**Kick-off: small camera quadcopter for developers**

University labs and robotics start-ups write their own visual navigation software, and ask our dealers for an aircraft to try it on, indoors and out. We will make a small open quadcopter for them, 500 a year, at about 2,900 euro on the dealer's shelf. Tooling may cost 10,000 euro in all.

**Flight**
- Hover for 40 minutes on a charge, at 32 W.
- Take-off mass up to 320 g. Each rotor lifts 1.85 N at full throttle.
- With blades turning, up to 340 mm across, 280 mm front to back and 100 mm high.
- Dry air, 0 to 45 °C.

**Sensing**
- Colour and depth pictures ahead, 75° wide, with no propeller in them.
- Wide-angle tracking ahead, down and behind.
- Satellite positioning, with open sky above its 18 x 18 x 4 mm antenna.

**Must fit**
- The battery our dealers stock: two 18650 cells side by side, 7.2 V, 3000 mAh, 30 A, 74.5 mm long, 37 to 38.7 mm wide, 19 mm thick, 103 g, with an XT30 connector. It is changed by hand, without tools.
- Our vision computer: 70 x 36 mm, M2 holes on 30.5 x 62.5 mm.
- A speed controller on the usual 30.5 mm square, and a USB-A Wi-Fi dongle.

**Rough use**
- A hard landing puts five times the weight on one foot, and half as much sideways.
- Propellers will brush walls; a light touch must not break one.
- Dealers replace a blade or a leg with hand tools, without soldering.

We assemble and test in house. Outside we have moulders, casters, machinists, sheet, tube and wire shops, printers in resin, filament and powder, board assemblers and finishers. None of them supplies carbon laminate.

# The design

**What the brief puts on 320 g**

At the mass limit, a hard landing puts 0.32 × 9.81 × 5 = 16 N on one foot, with 8 N sideways. Full throttle gives 1.85 N up at each motor. The battery holds 7.2 × 3 = 21.6 Wh, so 40 minutes allows 32 W for everything, and every gram counts.

**Keeping the propellers out of the picture**

The colour and depth cameras sit between the front propellers, at blade height. The rotor plan therefore sets the clear view.

| Choice | Taken | Weighed | Why it loses |
|---|---|---|---|
| Rotor plan | 182 mm across, 132 mm front to back | 160 mm square, the most that 280 mm allows with 120 mm propellers | With the nose 2 mm ahead of the front motors, as here, the depth camera sees clear only about 33° to the side; 37.5° is needed |
| Propellers | 120 mm, folding | 127 mm, rigid | It fits (2 × 127 + 12 = 266 mm) and needs about 6% less induced power, but cannot swing away from a wall |
| Frame | 3 mm aluminium 7075-T6 | Glass laminate | Equal stiffness takes 4.6 mm, at the same weight |
| Battery | Under the frame | Between frame and computer | Shut in under the boards, out of the hand's reach |
| Brackets | Powder-printed PA12 | Moulded nylon | Nine moulds at even 3,000 euro cost 27,000 |

With motors at x ±91 and y ±66 mm, the colour and depth cameras see clear for at least 44° to each side. The front and rear discs pass 12 mm apart.

**One plate carries everything**

Arms, camera prongs and board mounts are one flat plate, so there are no arm joints to work loose. The arms are 7.3 mm wide. At full throttle an arm's root takes 1.85 × 69 = 128 N mm on 11 mm³, or 12 MPa, and the motor rises 0.17 mm.

The landing governs. The bars that join left and right arms are thinned by a pocket and have about 10 mm³ of section modulus. If one bar took it all, (16 × 84 + 8 × 31.5) / 10 = 160 MPa, against a yield near 480.

The plate weighs about 16 cm³ × 2.8 = 45 g. Carbon laminate would save some 20 g, but we have no source for it.

**Rotors, and blades that give way**

Hover takes 0.285 × 9.81 / 4 = 0.70 N a rotor, so full thrust is 2.6 times the weight. Bought 1504 outrunners drive the blades directly. At 3000 rpm a volt they give 60 / (2π × 3000) = 3.2 mN m an ampere: 13 mN m at their rated 4 A and 19 at the 6 A peak. I estimate the need at 6 mN m in hover and 17 at 15,000 rpm; a thrust stand must confirm it. Two 2 x 5 x 2.5 mm bearings carry each shaft.

Each blade swings about 130° either way on a 3 mm shoulder screw. At 15,000 rpm rotation pulls it straight with 0.00055 kg × 0.0265 m × 1571² = 36 N. The screw seats on its shoulder and leaves the blade 0.2 mm of play. The blades are a size sold as spares, which saves a mould.

**Battery below, boards above**

The pack lies across the aircraft, 8.6 mm off the floor, in four spring clips. I estimate 22 N to roll it in and 17 to 21 N to pull it out. In a hard landing it pulls with 0.103 × 9.81 × 5 = 5 N.

Above the plate come the speed controller on 1.5 mm washers, then the computer at 15 mm. A camera adapter hangs under the computer's front. There the 15 mm divides into a 10.5 mm standoff, the 1 mm adapter and a 3.5 mm spacer, which is the mated height of the connectors. An add-on board 5 mm over the computer's rear takes the dongle.

An arch lifts the satellite antenna over all this. It also takes the load when the aircraft is turned over to press a battery in, about 22 + 3 = 25 N.

**Five cameras held square**

Colour, depth and one tracking camera share the nose pod; the other two tracking cameras sit in the tail bracket. Colour and tracking barrels go into reamed, slit clamps, each drawn shut by a small screw, so a lens can be focused and its board squared before it is locked. The depth camera is screwed in under a cover.

**What each piece is made of**

| Pieces | Material | Process | What it asks of the shape |
|---|---|---|---|
| Frame plate | Aluminium 7075-T6 | Milled from 3 mm sheet, anodised black | Pockets, recesses and lead-ins all on the underside: one set-up |
| Four legs, cradle, plug holder, arch, tray, nose pod, depth cover, tail bracket, corner clamp | PA12 | Nylon powder printing | Layers along clips and arch legs; camera bores reamed |
| Standoffs and spacers, eight | Aluminium 6061-T6 | Turned, anodised green | 3.5 mm rounds with one straight bore |
| Five circuit boards | FR4 | Etched, placed and reflowed | Ordered on panels |

PA12 also beats filament-printed PLA, which softens near 60 °C; a black part in the sun at 45 °C can reach that.

Motors, blades, battery, cameras, lenses, connectors, radios and screws are bought. At full throttle the motors draw up to 4 × 6 = 24 A and the electronics up to 2 A. The pack and the XT30 stand 30 A at peak.

**Leads**

Three leads from each motor run in a sleeve along the arm, tied once, and are soldered to the controller. Each camera has its own micro-coax lead to the adapter. The battery leads loop out on the left to the XT30 under the frame, just behind the front left arm. Satellite and control receivers share the computer's 12-way socket. The control receiver's second output has a lead of its own, past the computer, to the free way of the speed controller's 4-way plug.

**Building and mending**

1. Screw the cradle, plug holder and standoffs to the plate.
2. Fit each motor and leg together, with three shared screws.
3. Solder the motor and power leads to the controller, and screw it down.
4. Lower the computer with the adapter and its camera leads; add the corner clamp, add-on board and dongle.
5. Fit the nose and tail with their cameras set, then the arch.
6. Test without blades, also that the radio stops motors which the computer is driving; then fit blades and battery.

A blade comes off with one screw. A leg comes off with three, while its motor stays wired.

**Check against the brief**

| Target | Verdict |
|---|---|
| 40 minutes at 32 W | Missed. I estimate 35 to 40 W, so 21.6 Wh lasts 32 to 37 minutes. A carbon plate is the first remedy, if a source is found, but it saves about 10% at most, and 40 W would still be 36. Question to the buyer: are 32 minutes enough on the stocked battery? |
| 320 g | Not shown yet. I estimate 285 g, and the pieces may add up to some 10 g more, which leaves 320 − 295 = 25 g for the heat spreader below; weigh the first aircraft with it |
| 340 x 280 x 100 mm | Met: 302 x 252 x 86 mm |
| 1.85 N a rotor | To be tested; the plate carries it |
| 75° clear pictures | The propellers leave 88° clear at the depth camera, the worse one. The cameras' own angle isn't settled: both modules must be specified at 75° or more |
| Tracking ahead, down and behind; open sky | Met: a fisheye camera faces each way, and the antenna's top, at 85 mm, is over 30 mm above the blades |
| 0 to 45 °C, dry | Not met on paper, and to be tested. In still air at 45 °C the controller's chips may reach 128 to 129 °C against 125; the rotors' wash is not counted. The chips need a heat spreader that takes off at least 129 − 125 = 4 °C, and 8 °C more in case the estimated rise of 129 − 45 = 84 °C is a tenth short; its size has to be worked out, and it adds weight |
| Hard landing | To be tested; in bending the plate takes 160 of 480 MPa, and a leg's top (16 × 8 + 8 × 30) / 55 = 7 of PA12's 45 or so |
| Wall touch | To be tested |
| Battery by hand | To be tested; tolerances may spread the pull from 13 to 28 N |
| Battery 37 to 38.7 mm wide | Missed at the wide end: the cradle's posts are cut to 37.7 mm, (38.7 − 37.7) / 2 = 0.5 mm too tight on each side. Posts and nut bosses must be cut back |
| Computer, controller, dongle | Met: holes on 30.5 x 62.5 mm and 30.5 mm square, and a USB-A socket |
| Blade and leg replacement | Met |
| Price and tooling | Not costed; both sums are due before release. Printed brackets and bought blades serve them |

Trade-offs that remain:
- There is no power switch. The radio disarms, and pulling the XT30 isolates. Through the computer alone, where users try their own software, the radio might not stop the motors, and the hand that pulls the XT30 would go in under turning blades. So the control receiver has its own line to the speed controller, which lets the motors turn only while the radio arms them. What a lost signal does in flight has to be worked out: stopped motors drop the aircraft, and running ones leave it to the users' software.
- The balance plug is held by a thin tongue: pull the plug, never prise the tongue.
- The computer's 0.9 V supply must be measured on the first board.
- The processor's contact layout must be confirmed with its maker before boards are ordered.
- The motor bearings have only shields, so the aircraft stays out of rain.

**A signal that may be lost, chips that run hot, a pack that may be too wide**

The model that follows still lacks an answer to a lost signal, the heat spreader and room for the widest pack. All three hold up the aircraft's release; the flight time waits for the buyer's answer.

design.py (build123d, millimetres) builds the pieces and their assembly, and ends with product, the parts list, where each made piece names the folder of its shop programs. Part 1 of 2:

FILE: design.py
"""Development quadcopter: open frame, folding propellers, depth and tracking cameras.

The nose points to -y and +x is the aircraft's left."""
from functools import cache
from math import cos, radians, sin, tan

from build123d import *


# Skeleton
MOTOR_X, MOTOR_Y = 91, 66
LEG_H, PLATE_T = 30, 3
DECK = LEG_H + PLATE_T
ARM_W, ARM_ANGLE = 7.3, 27.3
# Each rotor: side, end, turn of its bell, fold of its two blades, hand (1 anticlockwise)
ROTORS = {
    "front left": (1, -1, 48, (-3, 3), -1),
    "rear left": (1, 1, -48, (-1.5, 1), 1),
    "rear right": (-1, 1, 55, (-11, -6), -1),
    "front right": (-1, -1, -46, (-4, -3), 1),
}

# Frame plate
PAD_R, MOTOR_PCD = 2.4, 13
RAIL_X, BULGE_X, WINDOW_X = 30, 32.5, 19.3
PRONG_X, PRONG_Y, NOTCH_Y = 24.5, 60, 45
PRONG_HOLE = (21.8, 54)
CRADLE_HOLE = (24, 19.3)
SPARE_HOLE = (25.5, 30)
ESC_HOLE = 30.5 / 2  # the 30.5 mm square of flight stacks
STACK_X, STACK_YS = 15.25, (-30.5, 32)
CLEAR_M2, CLEAR_M16, LEAD_IN = 2.2, 1.8, 0.3
SPIGOT_D, KEY_W, KEY_REACH = 6.5, 2.4, 4.5  # the keyhole that centres a motor and its leg, and clocks the leg
PEG_D, PRONG_PEG_Y, HEAD_SINK, SINK_D = 2, 50, 1.5, 4.2
POCKET_DEPTH, POCKET_R = 2, 2.2  # in the underside, to save weight
POCKETS = [(0, s * 39.5, 46, 7.5) for s in (1, -1)] + [(s * 23.5, 0, 5, 31) for s in (1, -1)]  # x, y, width, length
PILOT = {2: 1.6, 1.7: 1.35, 1.4: 1.1}  # for thread-forming screws in nylon, which go in 2 d and their point
FRAME_SCREW_L, PINCH_SCREW_L = 9.5, 8
PILOT_DEPTH = FRAME_SCREW_L - PLATE_T + 0.5

# Leg: depth under the plate, offset along the arm, length, width
FLANGE_T, FOOT_R, FOOT_IN = 2.5, 2.8, 8
LEG_ROWS = [(1.5, 0, 9.6, 6.6), (9, -0.8, 9.2, 6.3), (16, -2.7, 7.6, 5.6), (22, -5.2, 5.7, 4.7), (26.5, -7.6, 4.4, 4)]

# Motor 1504: heights above the plate
BELL_D, BELL_Z, SEAM_Z, CAP_Z = 18.6, 5.2, 9.9, 12
STATOR_D, STATOR_H, STATOR_Z, SLOTS, POLES = 15, 4, 5, 9, 12
AIR_GAP, MAGNET_T, TUBE_D, BASE_T = 0.2, 1, 6, 2.6
SHAFT_D, BEARING_D, BEARING_W, BEARING_ZS, BOSS_H = 2, 5, 2.5, (1.4, 6.6), 1

# Blade: radius from the shaft, leading edge (across, up), trailing edge (across, up), thickness
PIVOT_R, ROOT_D, ROOT_H, ROOT_BAND = 5.1, 5.7, 5.6, (2.1, 4.4)
PIN_D, PIN_M, PIN_HEAD_D, PIN_HEAD_H, PIN_THREAD, PIN_PLAY = 3, 2, 4, 1, 2, 0.2
EDGE_T, CAMBER = 0.2, 0.05
BLADE_ROWS = [
    (6.3, 2.2, 3.6, -2.2, 2.8, 1.7),
    (10, 3.4, 4.4, -3.3, 2.1, 1.5),
    (14.5, 5.4, 5.5, -5.7, 1, 1.05),
    (20, 5.9, 5.8, -7.5, 0.5, 0.8),
    (29, 5.6, 5.2, -8.6, 0.5, 0.65),
    (39, 5, 4.3, -8.2, 0.9, 0.55),
    (49, 4, 3.7, -6.5, 1.5, 0.45),
    (55.5, 3.2, 3.3, -4.6, 2, 0.4),
    (59.9, 2.6, 3.1, -2.8, 2.4, 0.3),
]
FOLD = 130  # either way, until a blade meets its partner's root

# Board stack
STANDOFF_D, STANDOFF_H, SPACER_H, STANDOFF_EDGE = 3.5, 15, 5, 0.2
MAIN_W, MAIN_L, MAIN_T, THIN_T = 36, 70, 1.2, 1
MAIN_Z = DECK + STANDOFF_H
ADDON_Z, ADDON_YS = MAIN_Z + MAIN_T + SPACER_H, (6.5, 35.5)
CAMERA_STACK = 3.5  # this and SPACER_H are mated heights of the Hirose DF12
ADAPTER_Z, ADAPTER_YS = MAIN_Z - CAMERA_STACK - THIN_T, (-35, -8.5)
FRONT_STANDOFF_H = ADAPTER_Z - DECK
NUT_AF, NUT_H = 4, 1.6  # ISO 4032 M2
WASHER_H, ESC_T, ESC_W, ESC_L, EAR_R = 1.5, 1.2, 28, 36.5, 3
ESC_Z = DECK + WASHER_H
CLAMP_H, USB_AXIS = 4, 4.8
LID, LID_T = (15.6, 24.5, 1.8), 0.2
PROCESSOR = (14, 14, 1.2)
COAX, COAX_SHELL = (10, 2.4, 0.9), 0.3  # a camera lead's socket, and the wall of the plug that caps it
DONGLE_W, DONGLE_L, DONGLE_H = 20.4, 26, 7.5
# Parts that stand on the boards: x, y, turn (0: mouth to -y), side (1 top, -1 under)
ON_MAIN = {
    "processor": (5.2, -6.5, 0, 1), "lid": (5.2, -10.7, 0, 1), "button": (0, -30.3, 90, 1),
    "fan": (-10.2, -32.8, 0, 1), "spare": (-15.9, -20.8, -90, 1), "radio": (-15.9, -3.8, -90, 1),
    "addon": (-13.5, 17, 90, 1), "fast": (13.5, 17, 90, 1),
    "usb": (6.6, 32, 180, -1), "power": (-6.9, 32, 180, -1), "esc": (-15.9, 14, -90, -1),
    "camera a": (0, -26.5, 0, -1), "camera b": (0, -18.5, 0, -1),
}
ON_ADAPTER = {
    "sync": (15.8, -15, 90, 1), "colour": (4.2, -32.8, 0, 1), "depth": (-7.6, -32.8, 180, -1),
    "front": (3.2, -32.8, 180, -1), "rear": (-6, -10.6, 180, -1), "down": (6, -10.6, 180, -1),
}
ON_ADDON = {"usb": (0, 26.8, 0, 1), "serial": (15.9, 15, 90, 1)}
ON_ESC = {"serial": (-5, 16.1, 180, 1), "capacitor": (2.4, -14.9, 0, 1)}
ON_GNSS = {"socket": (0, -8.4, 0, -1), "module": (5.2, 2, 90, -1)}
PHASE_X, PHASE_YS = 12.6, (2, 6, 10)
BATTERY_PADS, FIVE_VOLT_PADS = [(-5.4, -15.6), (-10, -15.6)], [(4.5, 16.4), (8, 16.4)]

# Arch: x and height above the plate
ARCH_Y, ARCH_HALF, FOOT_X, PEG_Y = 1.5, 7.25, 29.3, 4.6
ARCH_OUT = [(31.8, 22), (30.6, 31.5), (27, 39.8), (21, 46.2), (13, 50.7), (0, 53)]
ARCH_IN = [(27.8, 23), (26.7, 31.5), (23.5, 38.3), (18, 43.7), (11, 46.9), (0, 48)]
CROWN_PLAN = [(27, ARCH_HALF), (20, 8.5), (13.5, 11.5), (7, 13.3), (0, 13.8)]
PATCH_W, PATCH_H, PATCH_PIN = 18, 4, (-1.9, 0)
GNSS_Z, GNSS_W, GNSS_L, GNSS_CORNER = 47, 24, 21, 3.5
TRAY_Z, TRAY_T, TRAY_HOLE, TRAY_TOP = 39.6, 1.4, 15, 44.3
DIPOLE_Y, DIPOLE_Z, DIPOLE_D, DIPOLE_L = 3.3, 41.9, 1.6, 56
FEED_D, FEED_L = 2.5, 8  # the dipole's sleeved middle
TIE_W, TIE_T, TIE_Z, TIE_X = 1.8, 0.7, 18.3, 45
RECEIVER, RECEIVER_Z = (3.2, 12.5, 12.9), 17.2
MODULE, MODULE_PAD_AT = (9.7, 10.1, 2.5), (5.2, -0.5)

# Nose pod: x and height above the plate, depth behind the face
POD_Y, POD_T, WING_X, WING_H, WING_L = -68, 5, 14, 8.5, 20
COLOUR_AT, FISHEYE_AT, TOF_X, TOF_Z, EMITTER_Z = (6, 16.8), (5.9, -1.8), -10.3, 14, -1.7
COLOUR_D, HOLDER_D, HOLDER_L, LENS_D, LENS_SET, TOF_D = 10.3, 14, 9, 17.5, 0.9, 8.4
COLOUR_L, COLOUR_BOARD = 10.5, (12.4, 10.3)
BORE_PLAY, SEAT_PLAY, KEY_PLAY = 0.05, 0.4, 0.25  # round a barrel in its clamp and behind it, and at the edge of its board
LUG_AT, LUG_D, SLIT, POD_EDGE = (13.3, -13.3), 4, 1, 0.6
TOF_SCREWS, TOF_Y, COVER_Y, COVER_T = [(TOF_X - 5.2, 6), (TOF_X + 5.2, 6)], 6.5, 8, 1.6
TOP_PINCH_Z, SIDE_PINCH_X, PINCH_GRIP = 23.5, 17, 2.5

# Tail bracket, from the prongs' holes
TAIL_T, TAIL_BOSS, DOWN_X, DOWN_Z = 3, 6.7, 8, -7.2
DOWN_SEAT = DOWN_Z + HOLDER_L
REAR_AT, REAR_YS, RING_D = (-12.4, 10.4), (-1.3, 5.3), 18
DOWN_PINCH, REAR_PINCH = (-9.7, 1.9), (2, 19.1)

# Battery: two 18650 cells side by side, across the aircraft; such packs are 37 to 38.7 wide
CELL_D, CELL_L, CELL_PITCH, WRAP_T, PACK_L, PACK_Z = 18.4, 65, 18.7, 0.3, 74.5, 18.1
PACK_R = CELL_D / 2 + WRAP_T
GUARD = (2.6, 28, 12)  # the pack's protection board
CRADLE_T = LEG_H - PACK_Z - PACK_R
FINGER_Y, FINGER_W = 8.2, 6
CLIP_XS, CLIP_ROOT, CLIP_TIP = (9.5, 21), 2, 1.2
CLIP_GAP = 0.7  # from a nut's boss to the pack's side, so that the clip beside it prints free
CLIP_WRAP, CLIP_RAMP, CLIP_PRELOAD = 40, 30, 0.25  # degrees round the cell past its widest line, degrees of the lead-in
POST_XS, POST_Y, POST_H, BRIDGE_W, NUT_BOSS, HOLDER_WALL = (21.6, 26.5), 22.7, 10, 14, 6.8, 2.5
PAD = (6, 4, 2.4)  # foam of 3.5, drawn as it sits, squeezed by a third
XT_W, XT_H, XT_PITCH = 5.2, 10.2, 5  # XT30
XT_X, XT_Y = 29.8, -25.4
WAIST_X, WAIST_L, WAIST_DEPTH = 6.3, 2.4, 0.6  # the plug's grip
BALANCE, BALANCE_AT = (8.5, 4, 7), (24.3, 24.8, 25.3)
BALANCE_GRIP, RIB_AT, RIB_L, RIB_H = 4, -3.2, 1, 0.6  # how far the plug stands out of its dock; its locking rib
TONGUE_L, TONGUE_ROOT, TONGUE_TIP = 9, 1.3, 0.9
MODULE_PAD_Z = GNSS_Z - MODULE[2] - PAD[2]
SLEEVE_D, SLEEVE_END = 3.6, (17.6, 11.5, 40.3)

ON_FLOOR = (Align.CENTER, Align.CENTER, Align.MIN)
HANGING = (Align.CENTER, Align.CENTER, Align.MAX)


def polar(r, angle):
    return r * cos(radians(angle)), r * sin(radians(angle))


def four(x, y):
    return [(x, -y), (x, y), (-x, y), (-x, -y)]


def both_sides(half):
    """Corners on the +x side, followed by their mirror images."""
    return half + [(-c[0], *c[1:]) for c in reversed(half)]


def outline(corners):
    """A flat face through corners (x, y) or (x, y, radius)."""
    points = [c[:2] for c in corners]
    if sum(a[0] * b[1] - a[1] * b[0] for a, b in zip(points, points[1:] + points[:1])) < 0:
        points.reverse()
    with BuildSketch() as face:
        Polygon(*points, align=None)
        for x, y, radius in (c for c in corners if len(c) == 3):
            fillet(face.vertices().sort_by_distance((x, y, 0))[0], radius)
    return face.sketch


def across(y):
    """The plane at y, drawn in x and z; its normal points to the nose."""
    return Plane.XZ.offset(-y)


# ---------------------------------------------------------------- frame and legs

def arm_y(x, edge=0):
    """Where a rear arm's centre line (0), front edge (-1) or rear edge (1) crosses x."""
    return MOTOR_Y - (MOTOR_X - x) * tan(radians(ARM_ANGLE)) + edge * ARM_W / 2 / cos(radians(ARM_ANGLE))


def frame_corners():
    reach = MOTOR_PCD / 2 + 2 * PAD_R
    pad_x, pad_y = polar(reach, 30)
    quarter = [
        (BULGE_X, 8, 10), (RAIL_X, 14, 10), (RAIL_X, arm_y(RAIL_X, -1), 14),
        (82.5, arm_y(82.5, -1), 4), (MOTOR_X + 1.3, MOTOR_Y - reach + 2.2, PAD_R),
        (MOTOR_X + pad_x, MOTOR_Y + pad_y, PAD_R), (MOTOR_X - pad_x + 2.4, MOTOR_Y + pad_y, PAD_R),
        (82, arm_y(82, 1), 2), (27.3, arm_y(27.3, 1), 7), (PRONG_X, PRONG_Y, 1.5),
        (WINDOW_X, PRONG_Y, 1), (WINDOW_X, NOTCH_Y, 2.5),
    ]
    return both_sides([(x, -y, r) for x, y, r in reversed(quarter)] + quarter)


def window_corners():
    # The speed controller stands on four tabs
    tab, low, high = ESC_HOLE - 2.8, ESC_HOLE - 3, ESC_HOLE + 3
    quarter = [(WINDOW_X, low, 1.5), (tab, low, 2.8), (tab, high, 2.8), (WINDOW_X, high, 1.5), (WINDOW_X, 25, 2), (12, 27.2, 3), (10, 32, 2)]
    return both_sides([(x, -y, r) for x, y, r in reversed(quarter)] + quarter)


def motor_place(side, end, z):
    """At a motor's axis, with x through the outermost of its three screws."""
    return Location((side * MOTOR_X, end * MOTOR_Y, z), (0, 0, end * (90 - side * 60)))


MOTOR_SCREWS = [polar(MOTOR_PCD / 2, 120 * k) for k in range(3)]
MOTOR_HOLES = [tuple((motor_place(s, e, 0) * Pos(*at)).position)[:2] for s, e, *_ in ROTORS.values() for at in MOTOR_SCREWS]
STACK_HOLES = [(s * STACK_X, y) for y in STACK_YS for s in (1, -1)]
FOOT_HOLES = [(s * FOOT_X, ARCH_Y) for s in (1, -1)]
FRAME_HOLES = {
    CLEAR_M16: MOTOR_HOLES,
    CLEAR_M2: [*STACK_HOLES, *four(ESC_HOLE, ESC_HOLE), *four(*CRADLE_HOLE), *four(*SPARE_HOLE), *four(*PRONG_HOLE),
               *four(PRONG_HOLE[0], PRONG_PEG_Y), *[(x, y + k * PEG_Y) for x, y in FOOT_HOLES for k in (-1, 0, 1)]],
    SPIGOT_D: four(MOTOR_X, MOTOR_Y),
}


def key_face(play=0):
    """The key of a leg, or its slot: from the motor's axis along the arm."""
    with BuildSketch() as key:
        SlotCenterPoint((-KEY_REACH / 2 + KEY_W / 4, 0), (0, 0), KEY_W - play)
    return key.sketch


def make_peg():
    with BuildPart() as peg:
        Cylinder(PEG_D / 2, PLATE_T - 1, align=HANGING)
        chamfer(peg.edges().group_by(Axis.Z)[0], LEAD_IN)
    return peg.part


def make_frame_plate():
    with BuildPart() as plate:
        with BuildSketch():
            add(outline(frame_corners()))
            add(outline(window_corners()), mode=Mode.SUBTRACT)
            for d, places in FRAME_HOLES.items():
                with Locations(*places):
                    Circle(d / 2, mode=Mode.SUBTRACT)
        extrude(amount=PLATE_T)
        for d in (CLEAR_M16, SPIGOT_D):  # the legs and their screws come from below
            with Locations(*FRAME_HOLES[d]):
                Cone(d / 2 + LEAD_IN, d / 2, LEAD_IN, align=ON_FLOOR, mode=Mode.SUBTRACT)
        for side, end, *_ in ROTORS.values():
            extrude(motor_place(side, end, 0) * key_face(), PLATE_T, mode=Mode.SUBTRACT)
        with BuildSketch():
            for x, y, width, length in POCKETS:
                with Locations((x, y)):
                    RectangleRounded(width, length, POCKET_R)
        extrude(amount=POCKET_DEPTH, mode=Mode.SUBTRACT)
        with Locations(*FOOT_HOLES):  # the heads of the arch's screws lie sunk, away from the cells
            Cylinder(SINK_D / 2, HEAD_SINK, align=ON_FLOOR, mode=Mode.SUBTRACT)
    return plate.part


def make_leg():
    with BuildPart() as leg:
        for depth, offset, length, width in LEG_ROWS:
            with BuildSketch(Plane.XY.offset(-depth)):
                with Locations((offset, 0)):
                    RectangleRounded(length, width, 0.42 * width)
        loft()
        with Locations((-FOOT_IN, 0, FOOT_R - LEG_H)):
            Sphere(FOOT_R)
        extrude(outline([(*polar(MOTOR_PCD / 2 + 2 * PAD_R - 0.2, 120 * k), PAD_R - 0.1) for k in range(3)]), -FLANGE_T)
        fillet(leg.edges().filter_by_position(Axis.Z, -FLANGE_T - 0.01, -FLANGE_T + 0.01).filter_by(lambda e: e.geom_type in (GeomType.LINE, GeomType.CIRCLE)), 0.4)
        with BuildSketch():  # spigot and key: the leg goes on one way only, foot inward
            Circle(SPIGOT_D / 2 - 0.1)
            add(key_face(0.2))
        extrude(amount=PLATE_T - BOSS_H - 0.2)
        chamfer(leg.edges().group_by(Axis.Z)[-1], LEAD_IN)
        with BuildSketch():
            with Locations(*MOTOR_SCREWS):
                Circle(CLEAR_M16 / 2 + 0.05)
        extrude(amount=-FLANGE_T, mode=Mode.SUBTRACT)
        with BuildSketch(Plane.XY.offset(-FLANGE_T)):  # room for the heads and the driver
            with Locations(*MOTOR_SCREWS):
                Circle(1.85)
        extrude(amount=-8, mode=Mode.SUBTRACT)
    return leg.part


# ---------------------------------------------------------------- motor, a bought unit

def make_motor_base():
    with BuildPart() as base:
        with BuildSketch():
            Circle(4.6)
            with PolarLocations(MOTOR_PCD / 4, 3):
                SlotCenterToCenter(MOTOR_PCD / 2, 3.8)
        extrude(amount=BASE_T)
        Cylinder(SPIGOT_D / 2 - 0.05, BOSS_H, align=HANGING)  # centring boss
        chamfer(base.edges().group_by(Axis.Z)[0], LEAD_IN)
        Cylinder(BEARING_D / 2, BOSS_H, align=HANGING, mode=Mode.SUBTRACT)
        Cylinder(TUBE_D / 2 + 0.4, STATOR_Z, align=ON_FLOOR)  # the stator's shoulder
        Cylinder(TUBE_D / 2, BEARING_ZS[1] + BEARING_W, align=ON_FLOOR)
        Cylinder(BEARING_D / 2, BEARING_ZS[0] + BEARING_W, align=ON_FLOOR, mode=Mode.SUBTRACT)
        Cylinder(BEARING_D / 2 - 0.4, CAP_Z, align=ON_FLOOR, mode=Mode.SUBTRACT)
        with Locations((0, 0, BEARING_ZS[1])):
            Cylinder(BEARING_D / 2, BEARING_W, align=ON_FLOOR, mode=Mode.SUBTRACT)
        with Locations(*MOTOR_SCREWS):
            Cylinder(0.8, BASE_T, align=ON_FLOOR, mode=Mode.SUBTRACT)
    return base.part


def make_stator_core():
    with BuildPart() as core:
        with BuildSketch():
            Circle(STATOR_D / 2)
            Circle(STATOR_D / 2 - 0.6, mode=Mode.SUBTRACT)
            with PolarLocations(STATOR_D / 2, SLOTS, 180 / SLOTS):
                Rectangle(2, 1.1, mode=Mode.SUBTRACT)
            with PolarLocations(5.3, SLOTS):
                Rectangle(3.6, 1.3)
            Circle(3.9)
            Circle(TUBE_D / 2, mode=Mode.SUBTRACT)
        extrude(amount=STATOR_H)
    return core.part


def make_winding():
    with BuildPart() as winding:
        for k in range(SLOTS):
            with BuildSketch(Plane.YZ.rotated((0, 0, 360 / SLOTS * k)).offset(4.05)):
                with Locations((0, STATOR_H / 2)):
                    RectangleRounded(2.7, STATOR_H + 1.4, 0.9)
                    Rectangle(1.3, STATOR_H, mode=Mode.SUBTRACT)
            extrude(amount=2.65)
        with BuildSketch(Plane.XY.offset(-0.9)):  # the links from coil to coil
            Circle(5.3)
            Circle(4.6, mode=Mode.SUBTRACT)
        extrude(amount=0.5)
    return winding.part


def make_ring(outside, bore, height, edge=0):
    with BuildPart() as ring:
        with BuildSketch():
            Circle(outside / 2)
            Circle(bore / 2, mode=Mode.SUBTRACT)
        extrude(amount=height)
        if edge:
            chamfer([e for e in ring.edges().filter_by(GeomType.CIRCLE) if abs(e.radius - outside / 2) < 0.01], edge)
    return ring.part


def make_bell_cap():
    with BuildPart() as cap:
        Cylinder(BELL_D / 2, CAP_Z - SEAM_Z, align=ON_FLOOR)
        chamfer(cap.edges().group_by(Axis.Z)[-1], 0.3)
        chamfer(cap.edges().group_by(Axis.Z)[0], 0.15)
        Cylinder(1.45, SEAM_Z - BEARING_ZS[1] - BEARING_W, align=HANGING)  # bears on the upper inner ring
        Cylinder(SHAFT_D / 2, 2 * CAP_Z, mode=Mode.SUBTRACT)
        with Locations((PIVOT_R, 0), (-PIVOT_R, 0)):
            Cylinder(PIN_M / 2, 2 * CAP_Z, mode=Mode.SUBTRACT)
    return cap.part


def make_magnet():
    inner = STATOR_D / 2 + AIR_GAP
    with BuildPart() as magnet:
        with BuildSketch():
            Circle(inner + MAGNET_T)
            Circle(inner, mode=Mode.SUBTRACT)
            Rectangle(BELL_D, 3.3, align=(Align.MIN, Align.CENTER), mode=Mode.INTERSECT)
        extrude(amount=STATOR_H)
    return magnet.part


def make_motor_shaft():
    with BuildPart() as shaft:
        with Locations((0, 0, 0.3)):
            Cylinder(SHAFT_D / 2, CAP_Z - 0.3, align=ON_FLOOR)
        chamfer(shaft.edges().filter_by(GeomType.CIRCLE), 0.1)
        with BuildSketch(Plane.XY.offset(BEARING_ZS[0] - 0.6)):  # groove for the clip
            Circle(SHAFT_D)
            Circle(0.75, mode=Mode.SUBTRACT)
        extrude(amount=0.4, mode=Mode.SUBTRACT)
    return shaft.part


def make_shaft_clip():
    with BuildPart() as clip:
        with BuildSketch():
            Circle(1.9)
            Circle(0.75, mode=Mode.SUBTRACT)
            Polygon((0, 0), (2, -1.4), (2, 1.4), align=None, mode=Mode.SUBTRACT)
        extrude(amount=0.4)
    return clip.part


# ---------------------------------------------------------------- blades, bought as the spares of a mass-made camera drone

def blade_line(row, hand, face):
    """Points from the leading to the trailing edge, on the top (1), the middle (0) or the underside (-1)."""
    r, lead_y, lead_z, trail_y, trail_z, thick = row
    points = []
    for share, full in ((0, 0), (0.12, 0.75), (0.35, 1), (0.7, 0.6), (1, 0)):
        rise = CAMBER * (lead_y - trail_y) * 4 * share * (1 - share)
        half = (EDGE_T + (thick - EDGE_T) * full) / 2
        points.append((r - PIVOT_R, hand * (lead_y + (trail_y - lead_y) * share), lead_z + (trail_z - lead_z) * share + rise + face * half))
    return points


def blade_section(row, hand):
    top, under = blade_line(row, hand, 1), blade_line(row, hand, -1)
    with BuildLine() as section:
        Spline(*top)
        Line(top[-1], under[-1])
        Spline(*reversed(under))
        Line(under[0], top[0])
    return Face(section.wire())


def make_blade(hand):
    r, (low, high), step = ROOT_D / 2, ROOT_BAND, 0.15  # a band runs round the root
    with BuildPart() as blade:
        with BuildSketch(Plane.XZ):
            add(outline([(0, 0), (r - step, 0), (r - step, low - step), (r, low), (r, high), (r - 2 * step, ROOT_H, 0.3), (0, ROOT_H)]))
        revolve(axis=Axis.Z)
        loft([blade_section(row, hand) for row in BLADE_ROWS])
        with Locations((0, 0, ROOT_H)):
            CounterBoreHole((PIN_D + PIN_PLAY) / 2, (PIN_HEAD_D + PIN_PLAY) / 2, PIN_HEAD_H + PIN_PLAY)
    return blade.part


# ---------------------------------------------------------------- screws

def cross_recess(width):
    with BuildSketch() as cross:
        Rectangle(width, width / 4)
        Rectangle(width / 4, width)
    return cross.sketch


def make_blade_screw():
    shoulder = ROOT_H - PIN_HEAD_H  # it seats on the bell and leaves the blade free to swing; 0.1 N m keeps that seat shut under the blade's 36 N
    with BuildPart() as screw:
        with Locations((0, 0, shoulder)):
            Cylinder(PIN_HEAD_D / 2, PIN_HEAD_H, align=ON_FLOOR)
        chamfer(screw.edges().group_by(Axis.Z)[-1], 0.15)
        Cylinder(PIN_D / 2, shoulder, align=ON_FLOOR)
        Cylinder(PIN_M / 2, PIN_THREAD, align=HANGING)
        chamfer(screw.edges().group_by(Axis.Z)[0], 0.2)
        extrude(Pos(0, 0, ROOT_H) * cross_recess(2), -0.8, mode=Mode.SUBTRACT)
    return screw.part


def make_pan_screw(d, length, head_d, head_h, point=0):
    with BuildPart() as screw:
        with BuildSketch(Plane.XZ):
            tip = [(0.1 * d, -length), (d / 2, point - length)] if point else [(0.38 * d, -length), (d / 2, 0.12 * d - length)]
            add(outline([(0, -length), *tip, (d / 2, 0), (head_d / 2, 0), (head_d / 2, head_h, 0.55 * head_h), (0, head_h)]))
        revolve(axis=Axis.Z)
        extrude(Pos(0, 0, head_h) * cross_recess(0.5 * head_d), -0.6 * head_h, mode=Mode.SUBTRACT)
    return screw.part


def make_tapping_screw(d, length):
    return make_pan_screw(d, length, 1.9 * d, 0.83 * d, 0.8 * d)


def make_cap_screw(length):
    with BuildPart() as screw:  # ISO 4762 M2
        Cylinder(1.9, 2, align=ON_FLOOR)
        Cylinder(1, length, align=HANGING)
        chamfer(screw.edges().group_by(Axis.Z)[-1] + screw.edges().group_by(Axis.Z)[0], 0.2)
        with BuildSketch(Plane.XY.offset(2)):
            RegularPolygon(0.75, 6, major_radius=False)
        extrude(amount=-1.1, mode=Mode.SUBTRACT)
    return screw.part


def make_nut():
    with BuildPart() as nut:
        with BuildSketch():
            RegularPolygon(NUT_AF / 2, 6, major_radius=False)
            Circle(1, mode=Mode.SUBTRACT)
        extrude(amount=NUT_H)
        with BuildSketch(Plane.XZ):
            add(outline([(0, 0), (NUT_AF / 2, 0), (NUT_AF / 2 + 1, 0.6), (NUT_AF / 2 + 1, NUT_H - 0.6), (NUT_AF / 2, NUT_H), (0, NUT_H)]))
        revolve(axis=Axis.Z, mode=Mode.INTERSECT)
    return nut.part


# ---------------------------------------------------------------- arch

def arch_face(rows):
    x, z = rows[0]
    with BuildSketch() as face:
        with BuildLine():
            Polyline((-x, z), (-x, 0), (x, 0), (x, z))
            Spline(*rows, *[(-a, b) for a, b in reversed(rows[:-1])], tangents=((0, 1), (0, -1)), tangent_scalars=(1, 1))
        make_face()
    return face.sketch


def crown_face():
    x, y = CROWN_PLAN[0]
    with BuildSketch() as face:
        with BuildLine():
            for s in (1, -1):
                Spline(*[(a, s * b) for a, b in CROWN_PLAN + [(-a, b) for a, b in reversed(CROWN_PLAN[:-1])]], tangents=((-1, 0), (-1, 0)), tangent_scalars=(1, 1))
                Polyline((s * x, y), (s * 40, y), (s * 40, -y), (s * x, -y))
        make_face()
    return face.sketch


def gnss_face(more=0):
    x, y = GNSS_W / 2 + more, GNSS_L / 2 + more
    return outline(both_sides([(x - GNSS_CORNER, -y), (x, GNSS_CORNER - y), (x, y - GNSS_CORNER), (x - GNSS_CORNER, y)]))


def make_arch():
    out, inner, top = ARCH_OUT[0][0], ARCH_IN[0][0], ARCH_OUT[-1][1]
    with BuildPart() as arch:
        with BuildSketch(Plane.XZ):
            add(arch_face(ARCH_OUT))
            add(arch_face(ARCH_IN), mode=Mode.SUBTRACT)
        extrude(amount=15, both=True)
        extrude(crown_face(), top + 1, mode=Mode.INTERSECT)
        rims = [e for e in arch.edges() if abs((e @ 0.5).Y) > ARCH_HALF - 0.01 and (e @ 0.5).Z > 0.01 and abs(abs((e @ 0.5).X) - CROWN_PLAN[0][0]) > 0.01]
        fillet(rims, 0.9)
        for s in (1, -1):  # the feet thicken inward round their screws
            with BuildSketch(Plane.XZ):
                add(outline([(s * (inner + 0.5), 0), (s * (inner - 1.4), 0), (s * (inner - 1.4), 8), (s * (inner + 0.5), 17)]))
            extrude(amount=ARCH_HALF - 1, both=True)
        for x, y in four(PATCH_W / 2 - 0.6, PATCH_W / 2 - 0.6):  # corner guards of the patch
            for z, width in ((top - 3.2, 6.4), (top + 0.3, 3.6)):
                with BuildSketch(Plane.XY.offset(z)):
                    with Locations((x, y * (0.94 if z < top else 1))):
                        RectangleRounded(width, min(width, 5), 1.2)
            loft()
        with Locations((TRAY_HOLE, 0, TRAY_TOP), (-TRAY_HOLE, 0, TRAY_TOP)):
            Cylinder(2.3, 3.5, align=ON_FLOOR)
            Cylinder(PILOT[1.7] / 2, 8, align=ON_FLOOR, mode=Mode.SUBTRACT)
        with BuildSketch(Plane.XY.offset(GNSS_Z)):
            RectangleRounded(PATCH_W + 0.4, PATCH_W + 0.4, 0.8)
        extrude(amount=10, mode=Mode.SUBTRACT)
        extrude(Pos(0, 0, GNSS_Z + THIN_T) * gnss_face(0.25), -4, mode=Mode.SUBTRACT)
        with BuildSketch(Plane.YZ):
            with Locations((DIPOLE_Y, DIPOLE_Z)):
                Circle(DIPOLE_D / 2 + 0.1)
        extrude(amount=out, both=True, mode=Mode.SUBTRACT)
        with Locations(*[(x, y, TIE_Z) for x, y in four(FOOT_X, ARCH_HALF)]):  # notches for a cable tie
            Box(8, 1.2, TIE_W + 0.5, mode=Mode.SUBTRACT)
        with Locations((-inner, 0, RECEIVER_Z)):  # flat seat of the control receiver
            Box(3, 2 * ARCH_HALF, RECEIVER[2] + 0.3, align=(Align.MIN, Align.CENTER, Align.MIN), mode=Mode.SUBTRACT)
        for s in (1, -1):  # sunk arrows that point to the nose
            with BuildSketch(Plane.YZ.offset(s * out)):
                add(outline([(-4.5, 6), (5, 2.7), (2.8, 6), (5, 9.3)]))
            extrude(amount=0.4, both=True, mode=Mode.SUBTRACT)
        with Locations(*four(FOOT_X, PEG_Y)):
            add(make_peg())
        with Locations((FOOT_X, 0), (-FOOT_X, 0)):
            Cylinder(PILOT[2] / 2, PILOT_DEPTH + HEAD_SINK, align=ON_FLOOR, mode=Mode.SUBTRACT)
    return arch.part


def make_receiver_tray():
    with BuildPart() as tray:
        with BuildSketch() as plan:
            Circle(10.2)
            SlotCenterToCenter(2 * TRAY_HOLE, 4.8)
            fillet(plan.vertices().filter_by(lambda v: abs(v.X) < 12 and abs(v.Y) > 1), 4)
        extrude(amount=TRAY_T)
        with Locations((TRAY_HOLE, 0), (-TRAY_HOLE, 0)):
            Cylinder(2.2, TRAY_TOP - TRAY_Z, align=ON_FLOOR)
            Cylinder(1, GNSS_Z - TRAY_Z, align=ON_FLOOR, mode=Mode.SUBTRACT)
        with Locations(*[(s * (GNSS_W / 2 - 0.6), 0) for s in (1, -1)]):  # ribs that stop the board if its pad gives
            Box(1.2, 4.4, GNSS_Z - TRAY_Z - 0.2, align=ON_FLOOR)
        with Locations(MODULE_PAD_AT):  # seat of the foam pad that presses the board up
            Box(*PAD[:2], MODULE_PAD_Z - TRAY_Z, align=ON_FLOOR)
        with Locations((0, DIPOLE_Y, DIPOLE_Z - TRAY_Z)):  # bed of the dipole's feed
            Box(FEED_L + 0.2, FEED_D, FEED_D, mode=Mode.SUBTRACT)
    return tray.part


# ---------------------------------------------------------------- nose pod

TAIL_PINCHES = [Plane((DOWN_X + PINCH_GRIP, *DOWN_PINCH), z_dir=(1, 0, 0)), Plane((REAR_AT[0] + PINCH_GRIP, *REAR_PINCH), z_dir=(1, 0, 0))]
POD_PINCHES = [Plane((COLOUR_AT[0] + PINCH_GRIP, POD_T / 2, TOP_PINCH_Z), z_dir=(1, 0, 0)), Plane((SIDE_PINCH_X, POD_T / 2, FISHEYE_AT[1] - PINCH_GRIP), z_dir=(0, 0, -1))]


def pinch_bore(seat):
    """Room for a clamp screw that crosses a slit: its head, a clear hole up to the slit, a pilot beyond."""
    with BuildPart() as bore:
        with Locations(seat):
            Cylinder(1.55, 14, align=ON_FLOOR)
            Cylinder(0.85, PINCH_GRIP, align=HANGING)
            Cylinder(PILOT[1.4] / 2, PINCH_SCREW_L + 0.5, align=HANGING)
    return bore.part


def barrel_way(mouth, d, length):
    """Room for a camera's barrel outside its clamp, with a lead-in to the reamed bore; the mouth's normal points out of the bore."""
    wide, tight = (d + SEAT_PLAY) / 2, (d + BORE_PLAY) / 2
    with BuildPart() as way:
        with Locations(mouth):
            Cylinder(wide, length, align=ON_FLOOR)
            Cone(tight, wide, 2 * LEAD_IN, align=HANGING)
    return way.part


def make_nose_pod():
    half = [(13, -13.8, 3), (18, -7.5, 6), (19.3, -3.5, 4), (21.5, 0), (PRONG_X, 0), (PRONG_X, WING_H), (19.6, WING_H, 3), (17.6, 18.5, 8), (11.5, 25, 7)]
    with BuildPart() as pod:
        extrude(across(0) * outline(both_sides(half)), -POD_T)
        for s, inner in ((1, WING_X), (-1, 18.6)):  # wings that stand on the prongs
            extrude(outline([(s * inner, 1), (s * PRONG_X, 1), (s * PRONG_X, WING_L, 2), (s * inner, WING_L, 2)]), WING_H)
        with BuildSketch():
            add(outline(both_sides([(PRONG_X, 0, 5), (PRONG_X, 30)])))
        extrude(amount=30, both=True, mode=Mode.INTERSECT)
        fillet(pod.edges().filter_by(lambda e: max((e @ t).Y for t in (0, 0.5, 1)) < 0.01 and (e @ 0.5).Z > WING_H + 1), POD_EDGE)
        with BuildSketch(across(0)):  # spare lugs
            with Locations(LUG_AT, (-LUG_AT[0], LUG_AT[1])):
                Circle(LUG_D / 2)
        extrude(amount=-POD_T + 1)
        # A saddle between the two cameras: each board stops on its ledges and is keyed by its lip
        seats = ((FISHEYE_AT, HOLDER_D, (HOLDER_D, HOLDER_D), LENS_SET + HOLDER_L), (COLOUR_AT, COLOUR_D, COLOUR_BOARD, COLOUR_L))
        left, low, high = FISHEYE_AT[0] - HOLDER_D / 2, FISHEYE_AT[1] + HOLDER_D / 4, COLOUR_AT[1] - COLOUR_D / 4
        extrude(across(POD_T) * outline([(left, low), (WING_X, low), (WING_X, WING_H), (left + HOLDER_D - 0.7, high), (left + 0.9, high), (left, WING_H)]), POD_T - COLOUR_L - THIN_T)
        for (x, z), d, (width, height), seat in seats:
            add(barrel_way(Plane((x, POD_T, z), z_dir=(0, 1, 0)), d, COLOUR_L), mode=Mode.SUBTRACT)
            with Locations((x, seat, z)):
                Box(width + 2, 3, height + 2 * KEY_PLAY, align=(Align.CENTER, Align.MIN, Align.CENTER), mode=Mode.SUBTRACT)
        with Locations(*[(s * PRONG_HOLE[0], -PRONG_PEG_Y - POD_Y) for s in (1, -1)]):
            add(make_peg())
        with BuildSketch(across(-1)):
            with Locations(LUG_AT, (-LUG_AT[0], LUG_AT[1])):
                Circle(PILOT[2] / 2)
            with Locations(COLOUR_AT):  # both clamp bores are reamed
                Circle((COLOUR_D + BORE_PLAY) / 2)
                Rectangle(SLIT, 12, align=(Align.CENTER, Align.MIN))
            with Locations(FISHEYE_AT):
                Circle((HOLDER_D + BORE_PLAY) / 2)
                Rectangle(20, SLIT, align=(Align.MIN, Align.CENTER))
            with Locations((TOF_X, TOF_Z)):
                Circle(TOF_D / 2 + 0.7)
            with Locations((TOF_X, EMITTER_Z)):
                Rectangle(5.6, 5.6)
        extrude(amount=-POD_T - 1, mode=Mode.SUBTRACT)
        with BuildSketch(across(0)):
            with Locations(FISHEYE_AT):
                Circle(LENS_D / 2 + 0.4)
        extrude(amount=-LENS_SET, mode=Mode.SUBTRACT)
        for y, width, radius in ((0, 10.6, 1.6), (2.4, 5.8, 0.3)):  # the emitter's funnel
            with BuildSketch(across(y)):
                with Locations((TOF_X, EMITTER_Z)):
                    RectangleRounded(width, width, radius)
        loft(mode=Mode.SUBTRACT)
        with BuildSketch(across(TOF_Y)):  # bosses that carry the depth camera
            with Locations(*TOF_SCREWS):
                Circle(2.1)
        extrude(amount=TOF_Y - POD_T)
        with BuildSketch(across(TOF_Y)):
            with Locations(*TOF_SCREWS):
                Circle(PILOT[1.7] / 2)
        extrude(amount=TOF_Y - 1, mode=Mode.SUBTRACT)
        for seat in POD_PINCHES:
            add(pinch_bore(seat), mode=Mode.SUBTRACT)
        with Locations(*[(s * PRONG_HOLE[0], -PRONG_HOLE[1] - POD_Y) for s in (1, -1)]):
            Cylinder(PILOT[2] / 2, WING_H, align=ON_FLOOR, mode=Mode.SUBTRACT)
        with BuildSketch():  # slot for a cable tie
            with Locations((17.3, 10)):
                RectangleRounded(3, 6, 1)
        extrude(amount=WING_H, mode=Mode.SUBTRACT)
    return pod.part


def make_depth_cover():
    with BuildPart() as cover:
        corners = [(TOF_X - 7.7, -8, 2), (TOF_X + 7.7, -8, 2), (TOF_X + 7.7, 23.5, 1), (TOF_X - 3, 23.5, 5), (TOF_X - 7.7, 17, 5)]
        extrude(across(0) * outline(corners), -COVER_T)
        fillet(cover.edges(), 0.4)
        with BuildSketch(across(0)):  # pads that press the module's board
            with Locations(*TOF_SCREWS):
                Circle(2)
        extrude(amount=COVER_Y - TOF_Y - THIN_T)
        with BuildSketch(across(0)):
            with Locations(*TOF_SCREWS):
                Circle(1)
            with Locations((TOF_X, -3)):  # window for the coax plug
                RectangleRounded(COAX[0] + 1.6, 5, 1)
        extrude(amount=5, both=True, mode=Mode.SUBTRACT)
    return cover.part


# ---------------------------------------------------------------- tail, cradle, small printed pieces

def make_tail_bracket():
    (rear_x, rear_z), (near, far) = REAR_AT, REAR_YS
    lug_x, lug_l = PINCH_GRIP - PINCH_SCREW_L / 2 + 0.4, PINCH_SCREW_L + 1.2  # each clamp's lug holds its screw from head to tip
    with BuildPart() as tail:
        extrude(outline(both_sides([(PRONG_X, -7, 1.5), (PRONG_X, far, 2)])), TAIL_T)
        fillet(tail.edges().group_by(Axis.Z)[-1], 0.7)
        with Locations((PRONG_HOLE[0], 0), (-PRONG_HOLE[0], 0)):
            Cylinder(2.1, TAIL_BOSS, align=ON_FLOOR)
        fillet(tail.edges().group_by(Axis.Z)[-1], 0.6)
        with Locations((DOWN_X, 0, -PLATE_T)):
            Cylinder(RING_D / 2 - 0.4, TAIL_T + PLATE_T, align=ON_FLOOR)
        with BuildSketch():  # a rib between the prongs runs round the camera's back
            with Locations((DOWN_X, 0)):
                add(outline(both_sides([(11, -4, 1), (11, 10, 5)])))
        extrude(amount=-PLATE_T)
        with Locations((DOWN_X + lug_x, DOWN_PINCH[0] + 0.5)):
            Box(lug_l, 4.6, 3.8, align=ON_FLOOR)
        with BuildSketch(across(near)):  # the rear camera's ring, on a sloping web
            with Locations(REAR_AT):
                Circle(RING_D / 2)
                with Locations((lug_x, 8)):
                    RectangleRounded(lug_l, 4.6, 1.2)
            add(outline([(rear_x - 6.5, 1), (rear_x + 11.5, 1), (rear_x + 11.5, TAIL_T), (rear_x + 6.5, rear_z - 3), (rear_x - 6.5, rear_z - 3)]))
        extrude(amount=near - far)
        seat, sill = far - HOLDER_L, rear_z - HOLDER_D / 2 - KEY_PLAY  # the rear camera's board stops on two ledges and is keyed by a sill
        with Locations((rear_x, near, 1)):
            Box(HOLDER_D, near - seat, sill + HOLDER_D / 4 - 1, align=(Align.CENTER, Align.MAX, Align.MIN))
            Box(HOLDER_D, near - seat + THIN_T, sill - 1, align=(Align.CENTER, Align.MAX, Align.MIN))
        add(barrel_way(Plane((rear_x, near, rear_z), z_dir=(0, -1, 0)), HOLDER_D, near - seat), mode=Mode.SUBTRACT)
        with BuildSketch(across(far + 1)):
            with Locations(REAR_AT):
                Circle((HOLDER_D + BORE_PLAY) / 2)
                Rectangle(SLIT, 12, align=(Align.CENTER, Align.MIN))
        extrude(amount=far - near + 1, mode=Mode.SUBTRACT)
        with BuildSketch():
            with Locations((DOWN_X, 0)):
                Circle((HOLDER_D + BORE_PLAY) / 2)
                Rectangle(SLIT, 13, align=(Align.CENTER, Align.MAX))
        extrude(amount=5, both=True, mode=Mode.SUBTRACT)
        with Locations((DOWN_X, 0, DOWN_SEAT)):  # the camera's board lies sunk, keyed by its front and rear edges
            Box(HOLDER_D + SEAT_PLAY + 0.2, HOLDER_D + 2 * KEY_PLAY, TAIL_T, align=ON_FLOOR, mode=Mode.SUBTRACT)
        add(barrel_way(Plane((DOWN_X, 0, DOWN_SEAT - 0.1)), HOLDER_D, 0.1), mode=Mode.SUBTRACT)
        with Locations(*[(s * PRONG_HOLE[0], PRONG_PEG_Y - PRONG_HOLE[1]) for s in (1, -1)]):
            add(make_peg())
        with Locations((PRONG_HOLE[0], 0), (-PRONG_HOLE[0], 0)):
            Cylinder(PILOT[2] / 2, 8, align=ON_FLOOR, mode=Mode.SUBTRACT)
        for seat in TAIL_PINCHES:
            add(pinch_bore(seat), mode=Mode.SUBTRACT)
    return tail.part


def clip_face():
    """One of the four clips, in y and z: tapered so that it bends evenly, curled under the cell, with a lead-in at its tip"""
    # Each gives 6 N a mm and opens 2.5; the pack rolls in, one cell first, at about 22 N, and pulls out at 17 to 21 N
    centre, cell_y = PACK_Z - LEG_H, CELL_PITCH / 2 - CLIP_PRELOAD
    side = CELL_PITCH / 2 + PACK_R
    on_cell = lambda r, angle: Vector(cell_y, centre) + Vector(*polar(r, -angle))
    barb, ramp = on_cell(PACK_R, CLIP_WRAP), Vector(*polar(2.8, CLIP_RAMP - 90))
    heel, toe = on_cell(PACK_R + CLIP_TIP, CLIP_WRAP - 8), barb + ramp
    with BuildSketch() as face:
        with BuildLine():
            ThreePointArc(on_cell(PACK_R, 0), on_cell(PACK_R, CLIP_WRAP / 2), barb)
            Polyline(barb, toe, toe + Vector(*polar(1.1, CLIP_RAMP)), heel)
            ThreePointArc(heel, on_cell(PACK_R + CLIP_TIP, CLIP_WRAP / 2), on_cell(PACK_R + CLIP_TIP, 0))
            Polyline(on_cell(PACK_R + CLIP_TIP, 0), (side + CLIP_ROOT, -CRADLE_T), (side + CLIP_ROOT, 0), (side - 1, 0), (side - 1, -CRADLE_T), (side, -CRADLE_T - 1), on_cell(PACK_R, 0))
        make_face()
        fillet(face.vertices().sort_by_distance(barb)[0], 0.4)
    return face.sketch

def make_battery_cradle():
    centre, cell_y, end = PACK_Z - LEG_H, CELL_PITCH / 2, PACK_L / 2
    finger_in, finger_out = FINGER_Y - FINGER_W / 2, FINGER_Y + FINGER_W / 2
    back, rail = cell_y + PACK_R + CLIP_ROOT, ESC_HOLE - NUT_BOSS / 2
    dock_x = BALANCE_AT[0] + BALANCE[0] / 2 - BALANCE_GRIP
    with BuildPart() as cradle:
        plan = [(0, 0), (BULGE_X - 0.1, 0), (BULGE_X - 0.1, finger_in, 2.4), (35, finger_in), (35, finger_out), (32, 12.5, 3), (30, 19, 3), (POST_XS[1], back),
                (CLIP_XS[0], back), (CLIP_XS[0], rail), (WINDOW_X, rail), (WINDOW_X, BRIDGE_W / 2), (0, BRIDGE_W / 2)]
        extrude(outline(plan), -CRADLE_T)
        # The post's corner is cut back: a lead-in for the plug beside it, and room for a fingertip
        extrude(outline([(POST_XS[0], ESC_HOLE), (POST_XS[1], ESC_HOLE), (POST_XS[1], POST_Y - 1.3), (dock_x, POST_Y), (POST_XS[0], POST_Y)]), -POST_H)
        with Locations((ESC_HOLE, ESC_HOLE)):
            Cylinder(cell_y + PACK_R - CLIP_GAP - ESC_HOLE, 6, align=HANGING)
        with BuildSketch(Plane.YZ):
            with Locations((cell_y, centre)):
                Circle(PACK_R)
        extrude(amount=end, mode=Mode.SUBTRACT)
        extrude(Plane.YZ.offset(CLIP_XS[0]) * clip_face(), CLIP_XS[1] - CLIP_XS[0], dir=(1, 0, 0))
        finger = [(BULGE_X, 0), (end + 1.2, 0, 1.5), (end + 2.8, -1.8, 1), (end + 2.1, -4.5, 2), (end + 4, -6.6), (end + 3, -7.4), (end + 0.3, -4.9, 2), (end + 0.3, -CRADLE_T + 0.4, 1.2), (BULGE_X, -CRADLE_T + 0.4)]
        extrude(across(FINGER_Y) * outline(finger), FINGER_W / 2, both=True)
        with Locations(CRADLE_HOLE):
            Cylinder(PILOT[2] / 2, PILOT_DEPTH, align=HANGING, mode=Mode.SUBTRACT)
        with BuildSketch():  # a blind pocket keeps the controller's nut and screw off the cells
            with Locations((ESC_HOLE, ESC_HOLE)):
                RegularPolygon(NUT_AF / 2 + 0.15, 6, major_radius=False)
        extrude(amount=-NUT_H - 0.1, mode=Mode.SUBTRACT)
        with Locations((ESC_HOLE, ESC_HOLE)):
            Cylinder(CLEAR_M2 / 2, 2.8, align=HANGING, mode=Mode.SUBTRACT)
        mirror(about=Plane.XZ)
        with Locations(FOOT_HOLES[0]):  # the way to the arch's screw, over the valley between the cells
            Cylinder(SINK_D / 2, CRADLE_T, align=HANGING, mode=Mode.SUBTRACT)
        mirror(about=Plane.YZ)
        with Locations((XT_X - WAIST_X, -POST_Y)):  # key in the power plug's waist
            Box(WAIST_L - 0.4, 2 * WAIST_DEPTH, POST_H, align=HANGING)
        add(Pos(*BALANCE_AT) * Pos(0, 0, -LEG_H) * balance_dock())
    return cradle.part


def balance_dock():
    """Parks the balance plug with its wire end standing out: a spring tongue hooks the rib on its side"""
    (x, y, z), height = [size / 2 + 0.1 for size in BALANCE], 2 * (LEG_H - BALANCE_AT[2])
    mouth, hook, over = BALANCE[0] / 2 - BALANCE_GRIP, RIB_AT + RIB_L / 2 + 0.1, y + RIB_H
    root, back = hook - TONGUE_L, over + TONGUE_ROOT
    with BuildPart() as dock:
        plan = [(root - 2, -y), (POST_XS[0] - BALANCE_AT[0], -y), (POST_XS[0] - BALANCE_AT[0], -y - 0.4), (mouth, -y - 0.4), (mouth, y - 0.5), (root, y - 0.5), (root, back), (root - 2, back, 1)]
        extrude(outline(plan), height / 2, both=True)
        pocket = [(-x, -z - 0.1), (mouth - 1, -z - 0.1), (mouth, -z - 0.6), (mouth, z + 0.6), (mouth - 1, z + 0.1), (-x, z + 0.1)]  # roof and floor lead in
        extrude(across(-y) * outline(pocket), 2 * y, dir=(0, 1, 0), mode=Mode.SUBTRACT)
        tongue = [(root, over), (hook, over), (hook + RIB_H, y - 0.1), (hook + RIB_H + 0.3, y - 0.1), (mouth, over + 0.3), (mouth, over + TONGUE_TIP, 0.3), (hook, over + TONGUE_TIP), (root, back)]  # a ramp each way
        extrude(outline(tongue), BALANCE[2] / 2, both=True)
    return dock.part


def make_plug_holder():
    # Hangs under the plate by one screw, and shuts the XT30 in against the cradle's post; a key takes the pull
    wall, far = SPARE_HOLE[1] + XT_Y - XT_W / 2 - 0.1, SPARE_HOLE[1] + XT_Y + XT_W / 2
    with BuildPart() as holder:
        with BuildSketch(Plane.YZ.offset(POST_XS[0] - SPARE_HOLE[0])):
            add(outline([(-HOLDER_WALL, 0), (wall, 0), (wall, -XT_H - 0.1), (far, -XT_H - 0.1), (far, -XT_H - 2.6, 1), (0.8, -XT_H - 2.6, 1.5), (-HOLDER_WALL, -PILOT_DEPTH, 3)]))
        extrude(amount=SPARE_HOLE[0] + HOLDER_WALL - POST_XS[0])
        with Locations((XT_X - WAIST_X - SPARE_HOLE[0], wall)):
            Box(WAIST_L - 0.4, 2 * WAIST_DEPTH, XT_H + 1, align=HANGING)
        Cylinder(PILOT[2] / 2, PILOT_DEPTH, align=HANGING, mode=Mode.SUBTRACT)
    return holder.part


def make_corner_clamp():
    # Covers the barometer against the rotors' wash
    edge_x, edge_y = MAIN_W / 2 - STACK_X + 0.2, -MAIN_L / 2 - STACK_YS[0] - 0.2
    with BuildPart() as clamp:
        with BuildSketch(Plane.XY.offset(-MAIN_T)):
            add(outline([(-4, edge_y - 1.1, 1), (edge_x + 1.2, edge_y - 1.1, 2), (edge_x + 1.2, 3.8, 1.5), (-4, 3.8, 1.5)]))
        extrude(amount=CLAMP_H + MAIN_T)
        fillet(clamp.edges().group_by(Axis.Z)[-1], 0.6)
        extrude(outline([(-8.2, edge_y + 0.2, 0.8), (-3, edge_y + 0.2), (-3, 1.5), (-8.2, 1.5, 0.8)]), CLAMP_H - 1.2)
        with Locations((edge_x, edge_y)):
            Box(20, 20, MAIN_T, align=(Align.MAX, Align.MIN, Align.MAX), mode=Mode.SUBTRACT)
        with Locations((-5.4, -1.5)):
            Box(3.8, 4.2, 1.6, align=ON_FLOOR, mode=Mode.SUBTRACT)
            Box(1, 4, 0.8, align=(Align.CENTER, Align.MIN, Align.MIN), mode=Mode.SUBTRACT)  # lets the air's pressure in
        Cylinder(CLEAR_M2 / 2 + 0.05, 3 * CLAMP_H, mode=Mode.SUBTRACT)
    return clamp.part


def make_standoff():
    return make_ring(STANDOFF_D, 2, STANDOFF_H, STANDOFF_EDGE)


def make_front_standoff():
    return make_ring(STANDOFF_D, 2, FRONT_STANDOFF_H, STANDOFF_EDGE)  # the camera adapter is clamped on it


def make_adapter_spacer():
    return make_ring(STANDOFF_D, CLEAR_M2, CAMERA_STACK, STANDOFF_EDGE)


def make_spacer():
    return make_ring(STANDOFF_D, CLEAR_M2, SPACER_H, STANDOFF_EDGE)


# ---------------------------------------------------------------- circuit boards

def plain_board(ys, radius, width=MAIN_W):
    return both_sides([(width / 2, y, radius) for y in ys])


def esc_corners():
    far, near = ESC_HOLE + EAR_R, ESC_HOLE - EAR_R
    quarter = [(ESC_W / 2, near, 1), (far, near, EAR_R - 0.1), (far, ESC_L / 2, EAR_R - 0.1)]
    return both_sides([(x, -y, r) for x, y, r in reversed(quarter)] + quarter)


# Each board: outline, thickness, holes (x, y, d)
BOARDS = {
    "main": (lambda: outline(plain_board((-MAIN_L / 2, MAIN_L / 2), 1)), MAIN_T, [(*at, CLEAR_M2) for at in STACK_HOLES] + [(-16.5, -33.6, 0.9)]),
    "addon": (lambda: outline(plain_board(ADDON_YS, 1)), THIN_T, [(*at, CLEAR_M2) for at in STACK_HOLES[2:]] + [(-16.5, 7.9, 0.9)]),
    "adapter": (lambda: outline(plain_board(ADAPTER_YS, 1.5, MAIN_W + 0.5)), THIN_T, [(*at, CLEAR_M2) for at in STACK_HOLES[:2]]),
    "esc": (lambda: outline(esc_corners()), ESC_T, [(*at, CLEAR_M2) for at in four(ESC_HOLE, ESC_HOLE)]),
    "gnss": (gnss_face, THIN_T, [(*PATCH_PIN, 1)]),
}


def make_board(name):
    face, thickness, holes = BOARDS[name]
    with BuildPart() as board:
        with BuildSketch():
            add(face())
            for x, y, d in holes:
                with Locations((x, y)):
                    Circle(d / 2, mode=Mode.SUBTRACT)
        extrude(amount=thickness)
    return board.part


def on_board(part, z, thickness, y0=0):
    """The place of a part on a board whose underside lies at z."""
    x, y, turn, side = part
    return Pos(x, y + y0, z + thickness * (side > 0)) * Rot(0, 0, turn) * Rot(0, 90 - 90 * side, 0)


# ---------------------------------------------------------------- bought electrical parts

# Side-entry families: pitch, width beyond the outer pins, depth, height
GH, SH, SPOX = (1.25, 4.5, 4.05, 4.25), (1, 3, 4.25, 2.9), (2.5, 4.9, 7.9, 4.9)
PLUG_OUT, GRIP = 3, 0.04  # how far a plug stands out, and how much wider it is than its socket


def plug_size(family, ways):
    pitch, extra, depth, height = family
    return (ways - 1) * pitch + extra - 1.6, depth - 1, height - 1.3


@cache
def make_socket(family, ways):
    pitch, _, depth, height = family
    wide, deep, high = plug_size(family, ways)
    with BuildPart() as socket:
        Box(wide + 1.6, depth, height, align=ON_FLOOR)
        chamfer(socket.edges().group_by(Axis.Z)[-1], 0.2)
        with Locations((0, -depth / 2, height / 2)):
            Box(wide, 2 * deep, high, mode=Mode.SUBTRACT)
        with Locations((0, depth / 2, 0)), GridLocations(pitch, 0, ways, 1):  # slots of the contacts' tails
            Box(0.4, 0.8, 1.3 * height, mode=Mode.SUBTRACT)
        if family == GH:
            with Locations((0, -0.3, height)):  # window of the latch
                Box(wide / 2, 1.2, 1.4, mode=Mode.SUBTRACT)
    return socket.part


@cache
def make_plug(family, ways):
    pitch, _, depth, height = family
    wide, deep, high = plug_size(family, ways)
    with BuildPart() as plug:
        with Locations((0, deep - depth / 2, height / 2)):
            Box(wide + GRIP, deep + PLUG_OUT, high, align=(Align.CENTER, Align.MAX, Align.CENTER))
        with Locations((0, -depth / 2 - PLUG_OUT / 2 - 0.1, height / 2 + high / 2)):  # latch lever
            Box(wide / 2, PLUG_OUT - 0.6, 0.8, align=ON_FLOOR)
        with Locations((0, -depth / 2 - PLUG_OUT, height / 2)), GridLocations(pitch, 0, ways, 1):
            Box(0.7 * pitch, 1, 0.5 * high, mode=Mode.SUBTRACT)
    return plug.part


def make_stack_socket(length, width, height):
    with BuildPart() as socket:
        Box(length, width, height, align=ON_FLOOR)
        chamfer(socket.edges().filter_by(Axis.Z), 0.4)
        with Locations((0, 0, 1)):
            Box(length - 2, width - 1.6, height, align=ON_FLOOR, mode=Mode.SUBTRACT)
        Box(length - 4, 1, height - 0.4, align=ON_FLOOR)
    return socket.part


def make_stack_plug(length, width, height, stack):
    with BuildPart() as plug:
        Box(length, width, stack - height, align=ON_FLOOR)
        Box(length - 2, width - 1.6 + GRIP, stack - 1, align=ON_FLOOR)
        with Locations((0, 0, stack - height + 0.2)):
            Box(length - 4, 1, height, align=ON_FLOOR, mode=Mode.SUBTRACT)
    return plug.part


FAST_PORT, DF12 = (20, 5.2, 3.7), (17.2, 3.8, 2.6)


def make_block(length, width, height, radius=0.3):
    with BuildPart() as block:
        with BuildSketch():
            RectangleRounded(length, width, radius)
        extrude(amount=height)
    return block.part


def make_processor_lid():
    width, length, height = LID
    with BuildPart() as lid:
        with BuildSketch():
            RectangleRounded(width, length, 0.6)
        extrude(amount=height)
        fillet(lid.edges().group_by(Axis.Z)[-1], 0.35)
        with BuildSketch():
            RectangleRounded(width - 2 * LID_T, length - 2 * LID_T, 0.4)
        extrude(amount=height - LID_T, mode=Mode.SUBTRACT)
    return lid.part


def make_coax_plug():
    length, width, height = COAX
    with BuildPart() as plug:  # its shell caps the socket, and earths the screens of the cores
        with Locations((0, 0, 0.2)):
            Box(length + 2 * COAX_SHELL, width + 2 * COAX_SHELL, height + COAX_SHELL - 0.2, align=ON_FLOOR)
        chamfer(plug.edges().group_by(Axis.Z)[-1], 0.15)
        Box(length, width - GRIP, height, align=ON_FLOOR, mode=Mode.SUBTRACT)
    return plug.part


def make_button():
    with BuildPart() as button:
        Box(4.6, 2.8, 2, align=ON_FLOOR)
        with BuildSketch():
            SlotOverall(2, 1.3)
        extrude(amount=2.6)
    return button.part


def make_usb_c():
    with BuildPart() as socket:  # USB type C receptacle: mouth 8.34 x 2.56
        with BuildSketch(Plane.XZ):
            with Locations((0, 1.6)):
                SlotOverall(8.94, 3.2)
        extrude(amount=3.7, both=True)
        with BuildSketch(across(2.5)):
            with Locations((0, 1.6)):
                SlotOverall(8.34, 2.56)
        extrude(amount=7, mode=Mode.SUBTRACT)
        with Locations((0, 0.5, 1.6)):
            Box(6.7, 5, 0.7)
    return socket.part


USB_A, USB_DEPTH = (12, 4.5), 14  # USB type A


def make_usb_a():
    with BuildPart() as socket:
        with Locations((0, 0, USB_AXIS)):
            Box(USB_A[0] + 1.1, USB_DEPTH, USB_A[1] + 1.2)
        fillet(socket.edges().filter_by(Axis.Y), 0.5)
        Box(USB_A[0], USB_DEPTH - 2, USB_AXIS, align=ON_FLOOR)
        with Locations((0, -USB_DEPTH / 2, USB_AXIS)):
            Box(USB_A[0], 2 * 10, USB_A[1], mode=Mode.SUBTRACT)
    return socket.part


def make_dongle():
    with BuildPart() as dongle:
        x = DONGLE_W / 2
        with BuildSketch(Plane.XY.offset(-DONGLE_H / 2)):
            add(outline([(0, -DONGLE_L - 1.2, 22), (x, -DONGLE_L + 1.5, 4), (x, -0.3, 1.5), (-x, -0.3, 1.5), (-x, -DONGLE_L + 1.5, 4)]))
        extrude(amount=DONGLE_H)
        fillet(dongle.edges().group_by(Axis.Z)[-1], 1.3)
        fillet(dongle.edges().group_by(Axis.Z)[0], 0.7)
        with Locations((0, -11, 1.3)), GridLocations(DONGLE_W, 1.5, 2, 11):  # finger ribs
            Box(0.7, 0.6, DONGLE_H - 2.6, mode=Mode.SUBTRACT)
        with BuildSketch(across(-DONGLE_L + 0.3)):  # the lamp's hole
            with Locations((0, -1.3)):
                Circle(0.35)
        extrude(amount=2, mode=Mode.SUBTRACT)
        with Locations((0, -1, 0)):
            Box(USB_A[0] + GRIP, 11, USB_A[1], align=(Align.CENTER, Align.MIN, Align.CENTER))
    return dongle.part
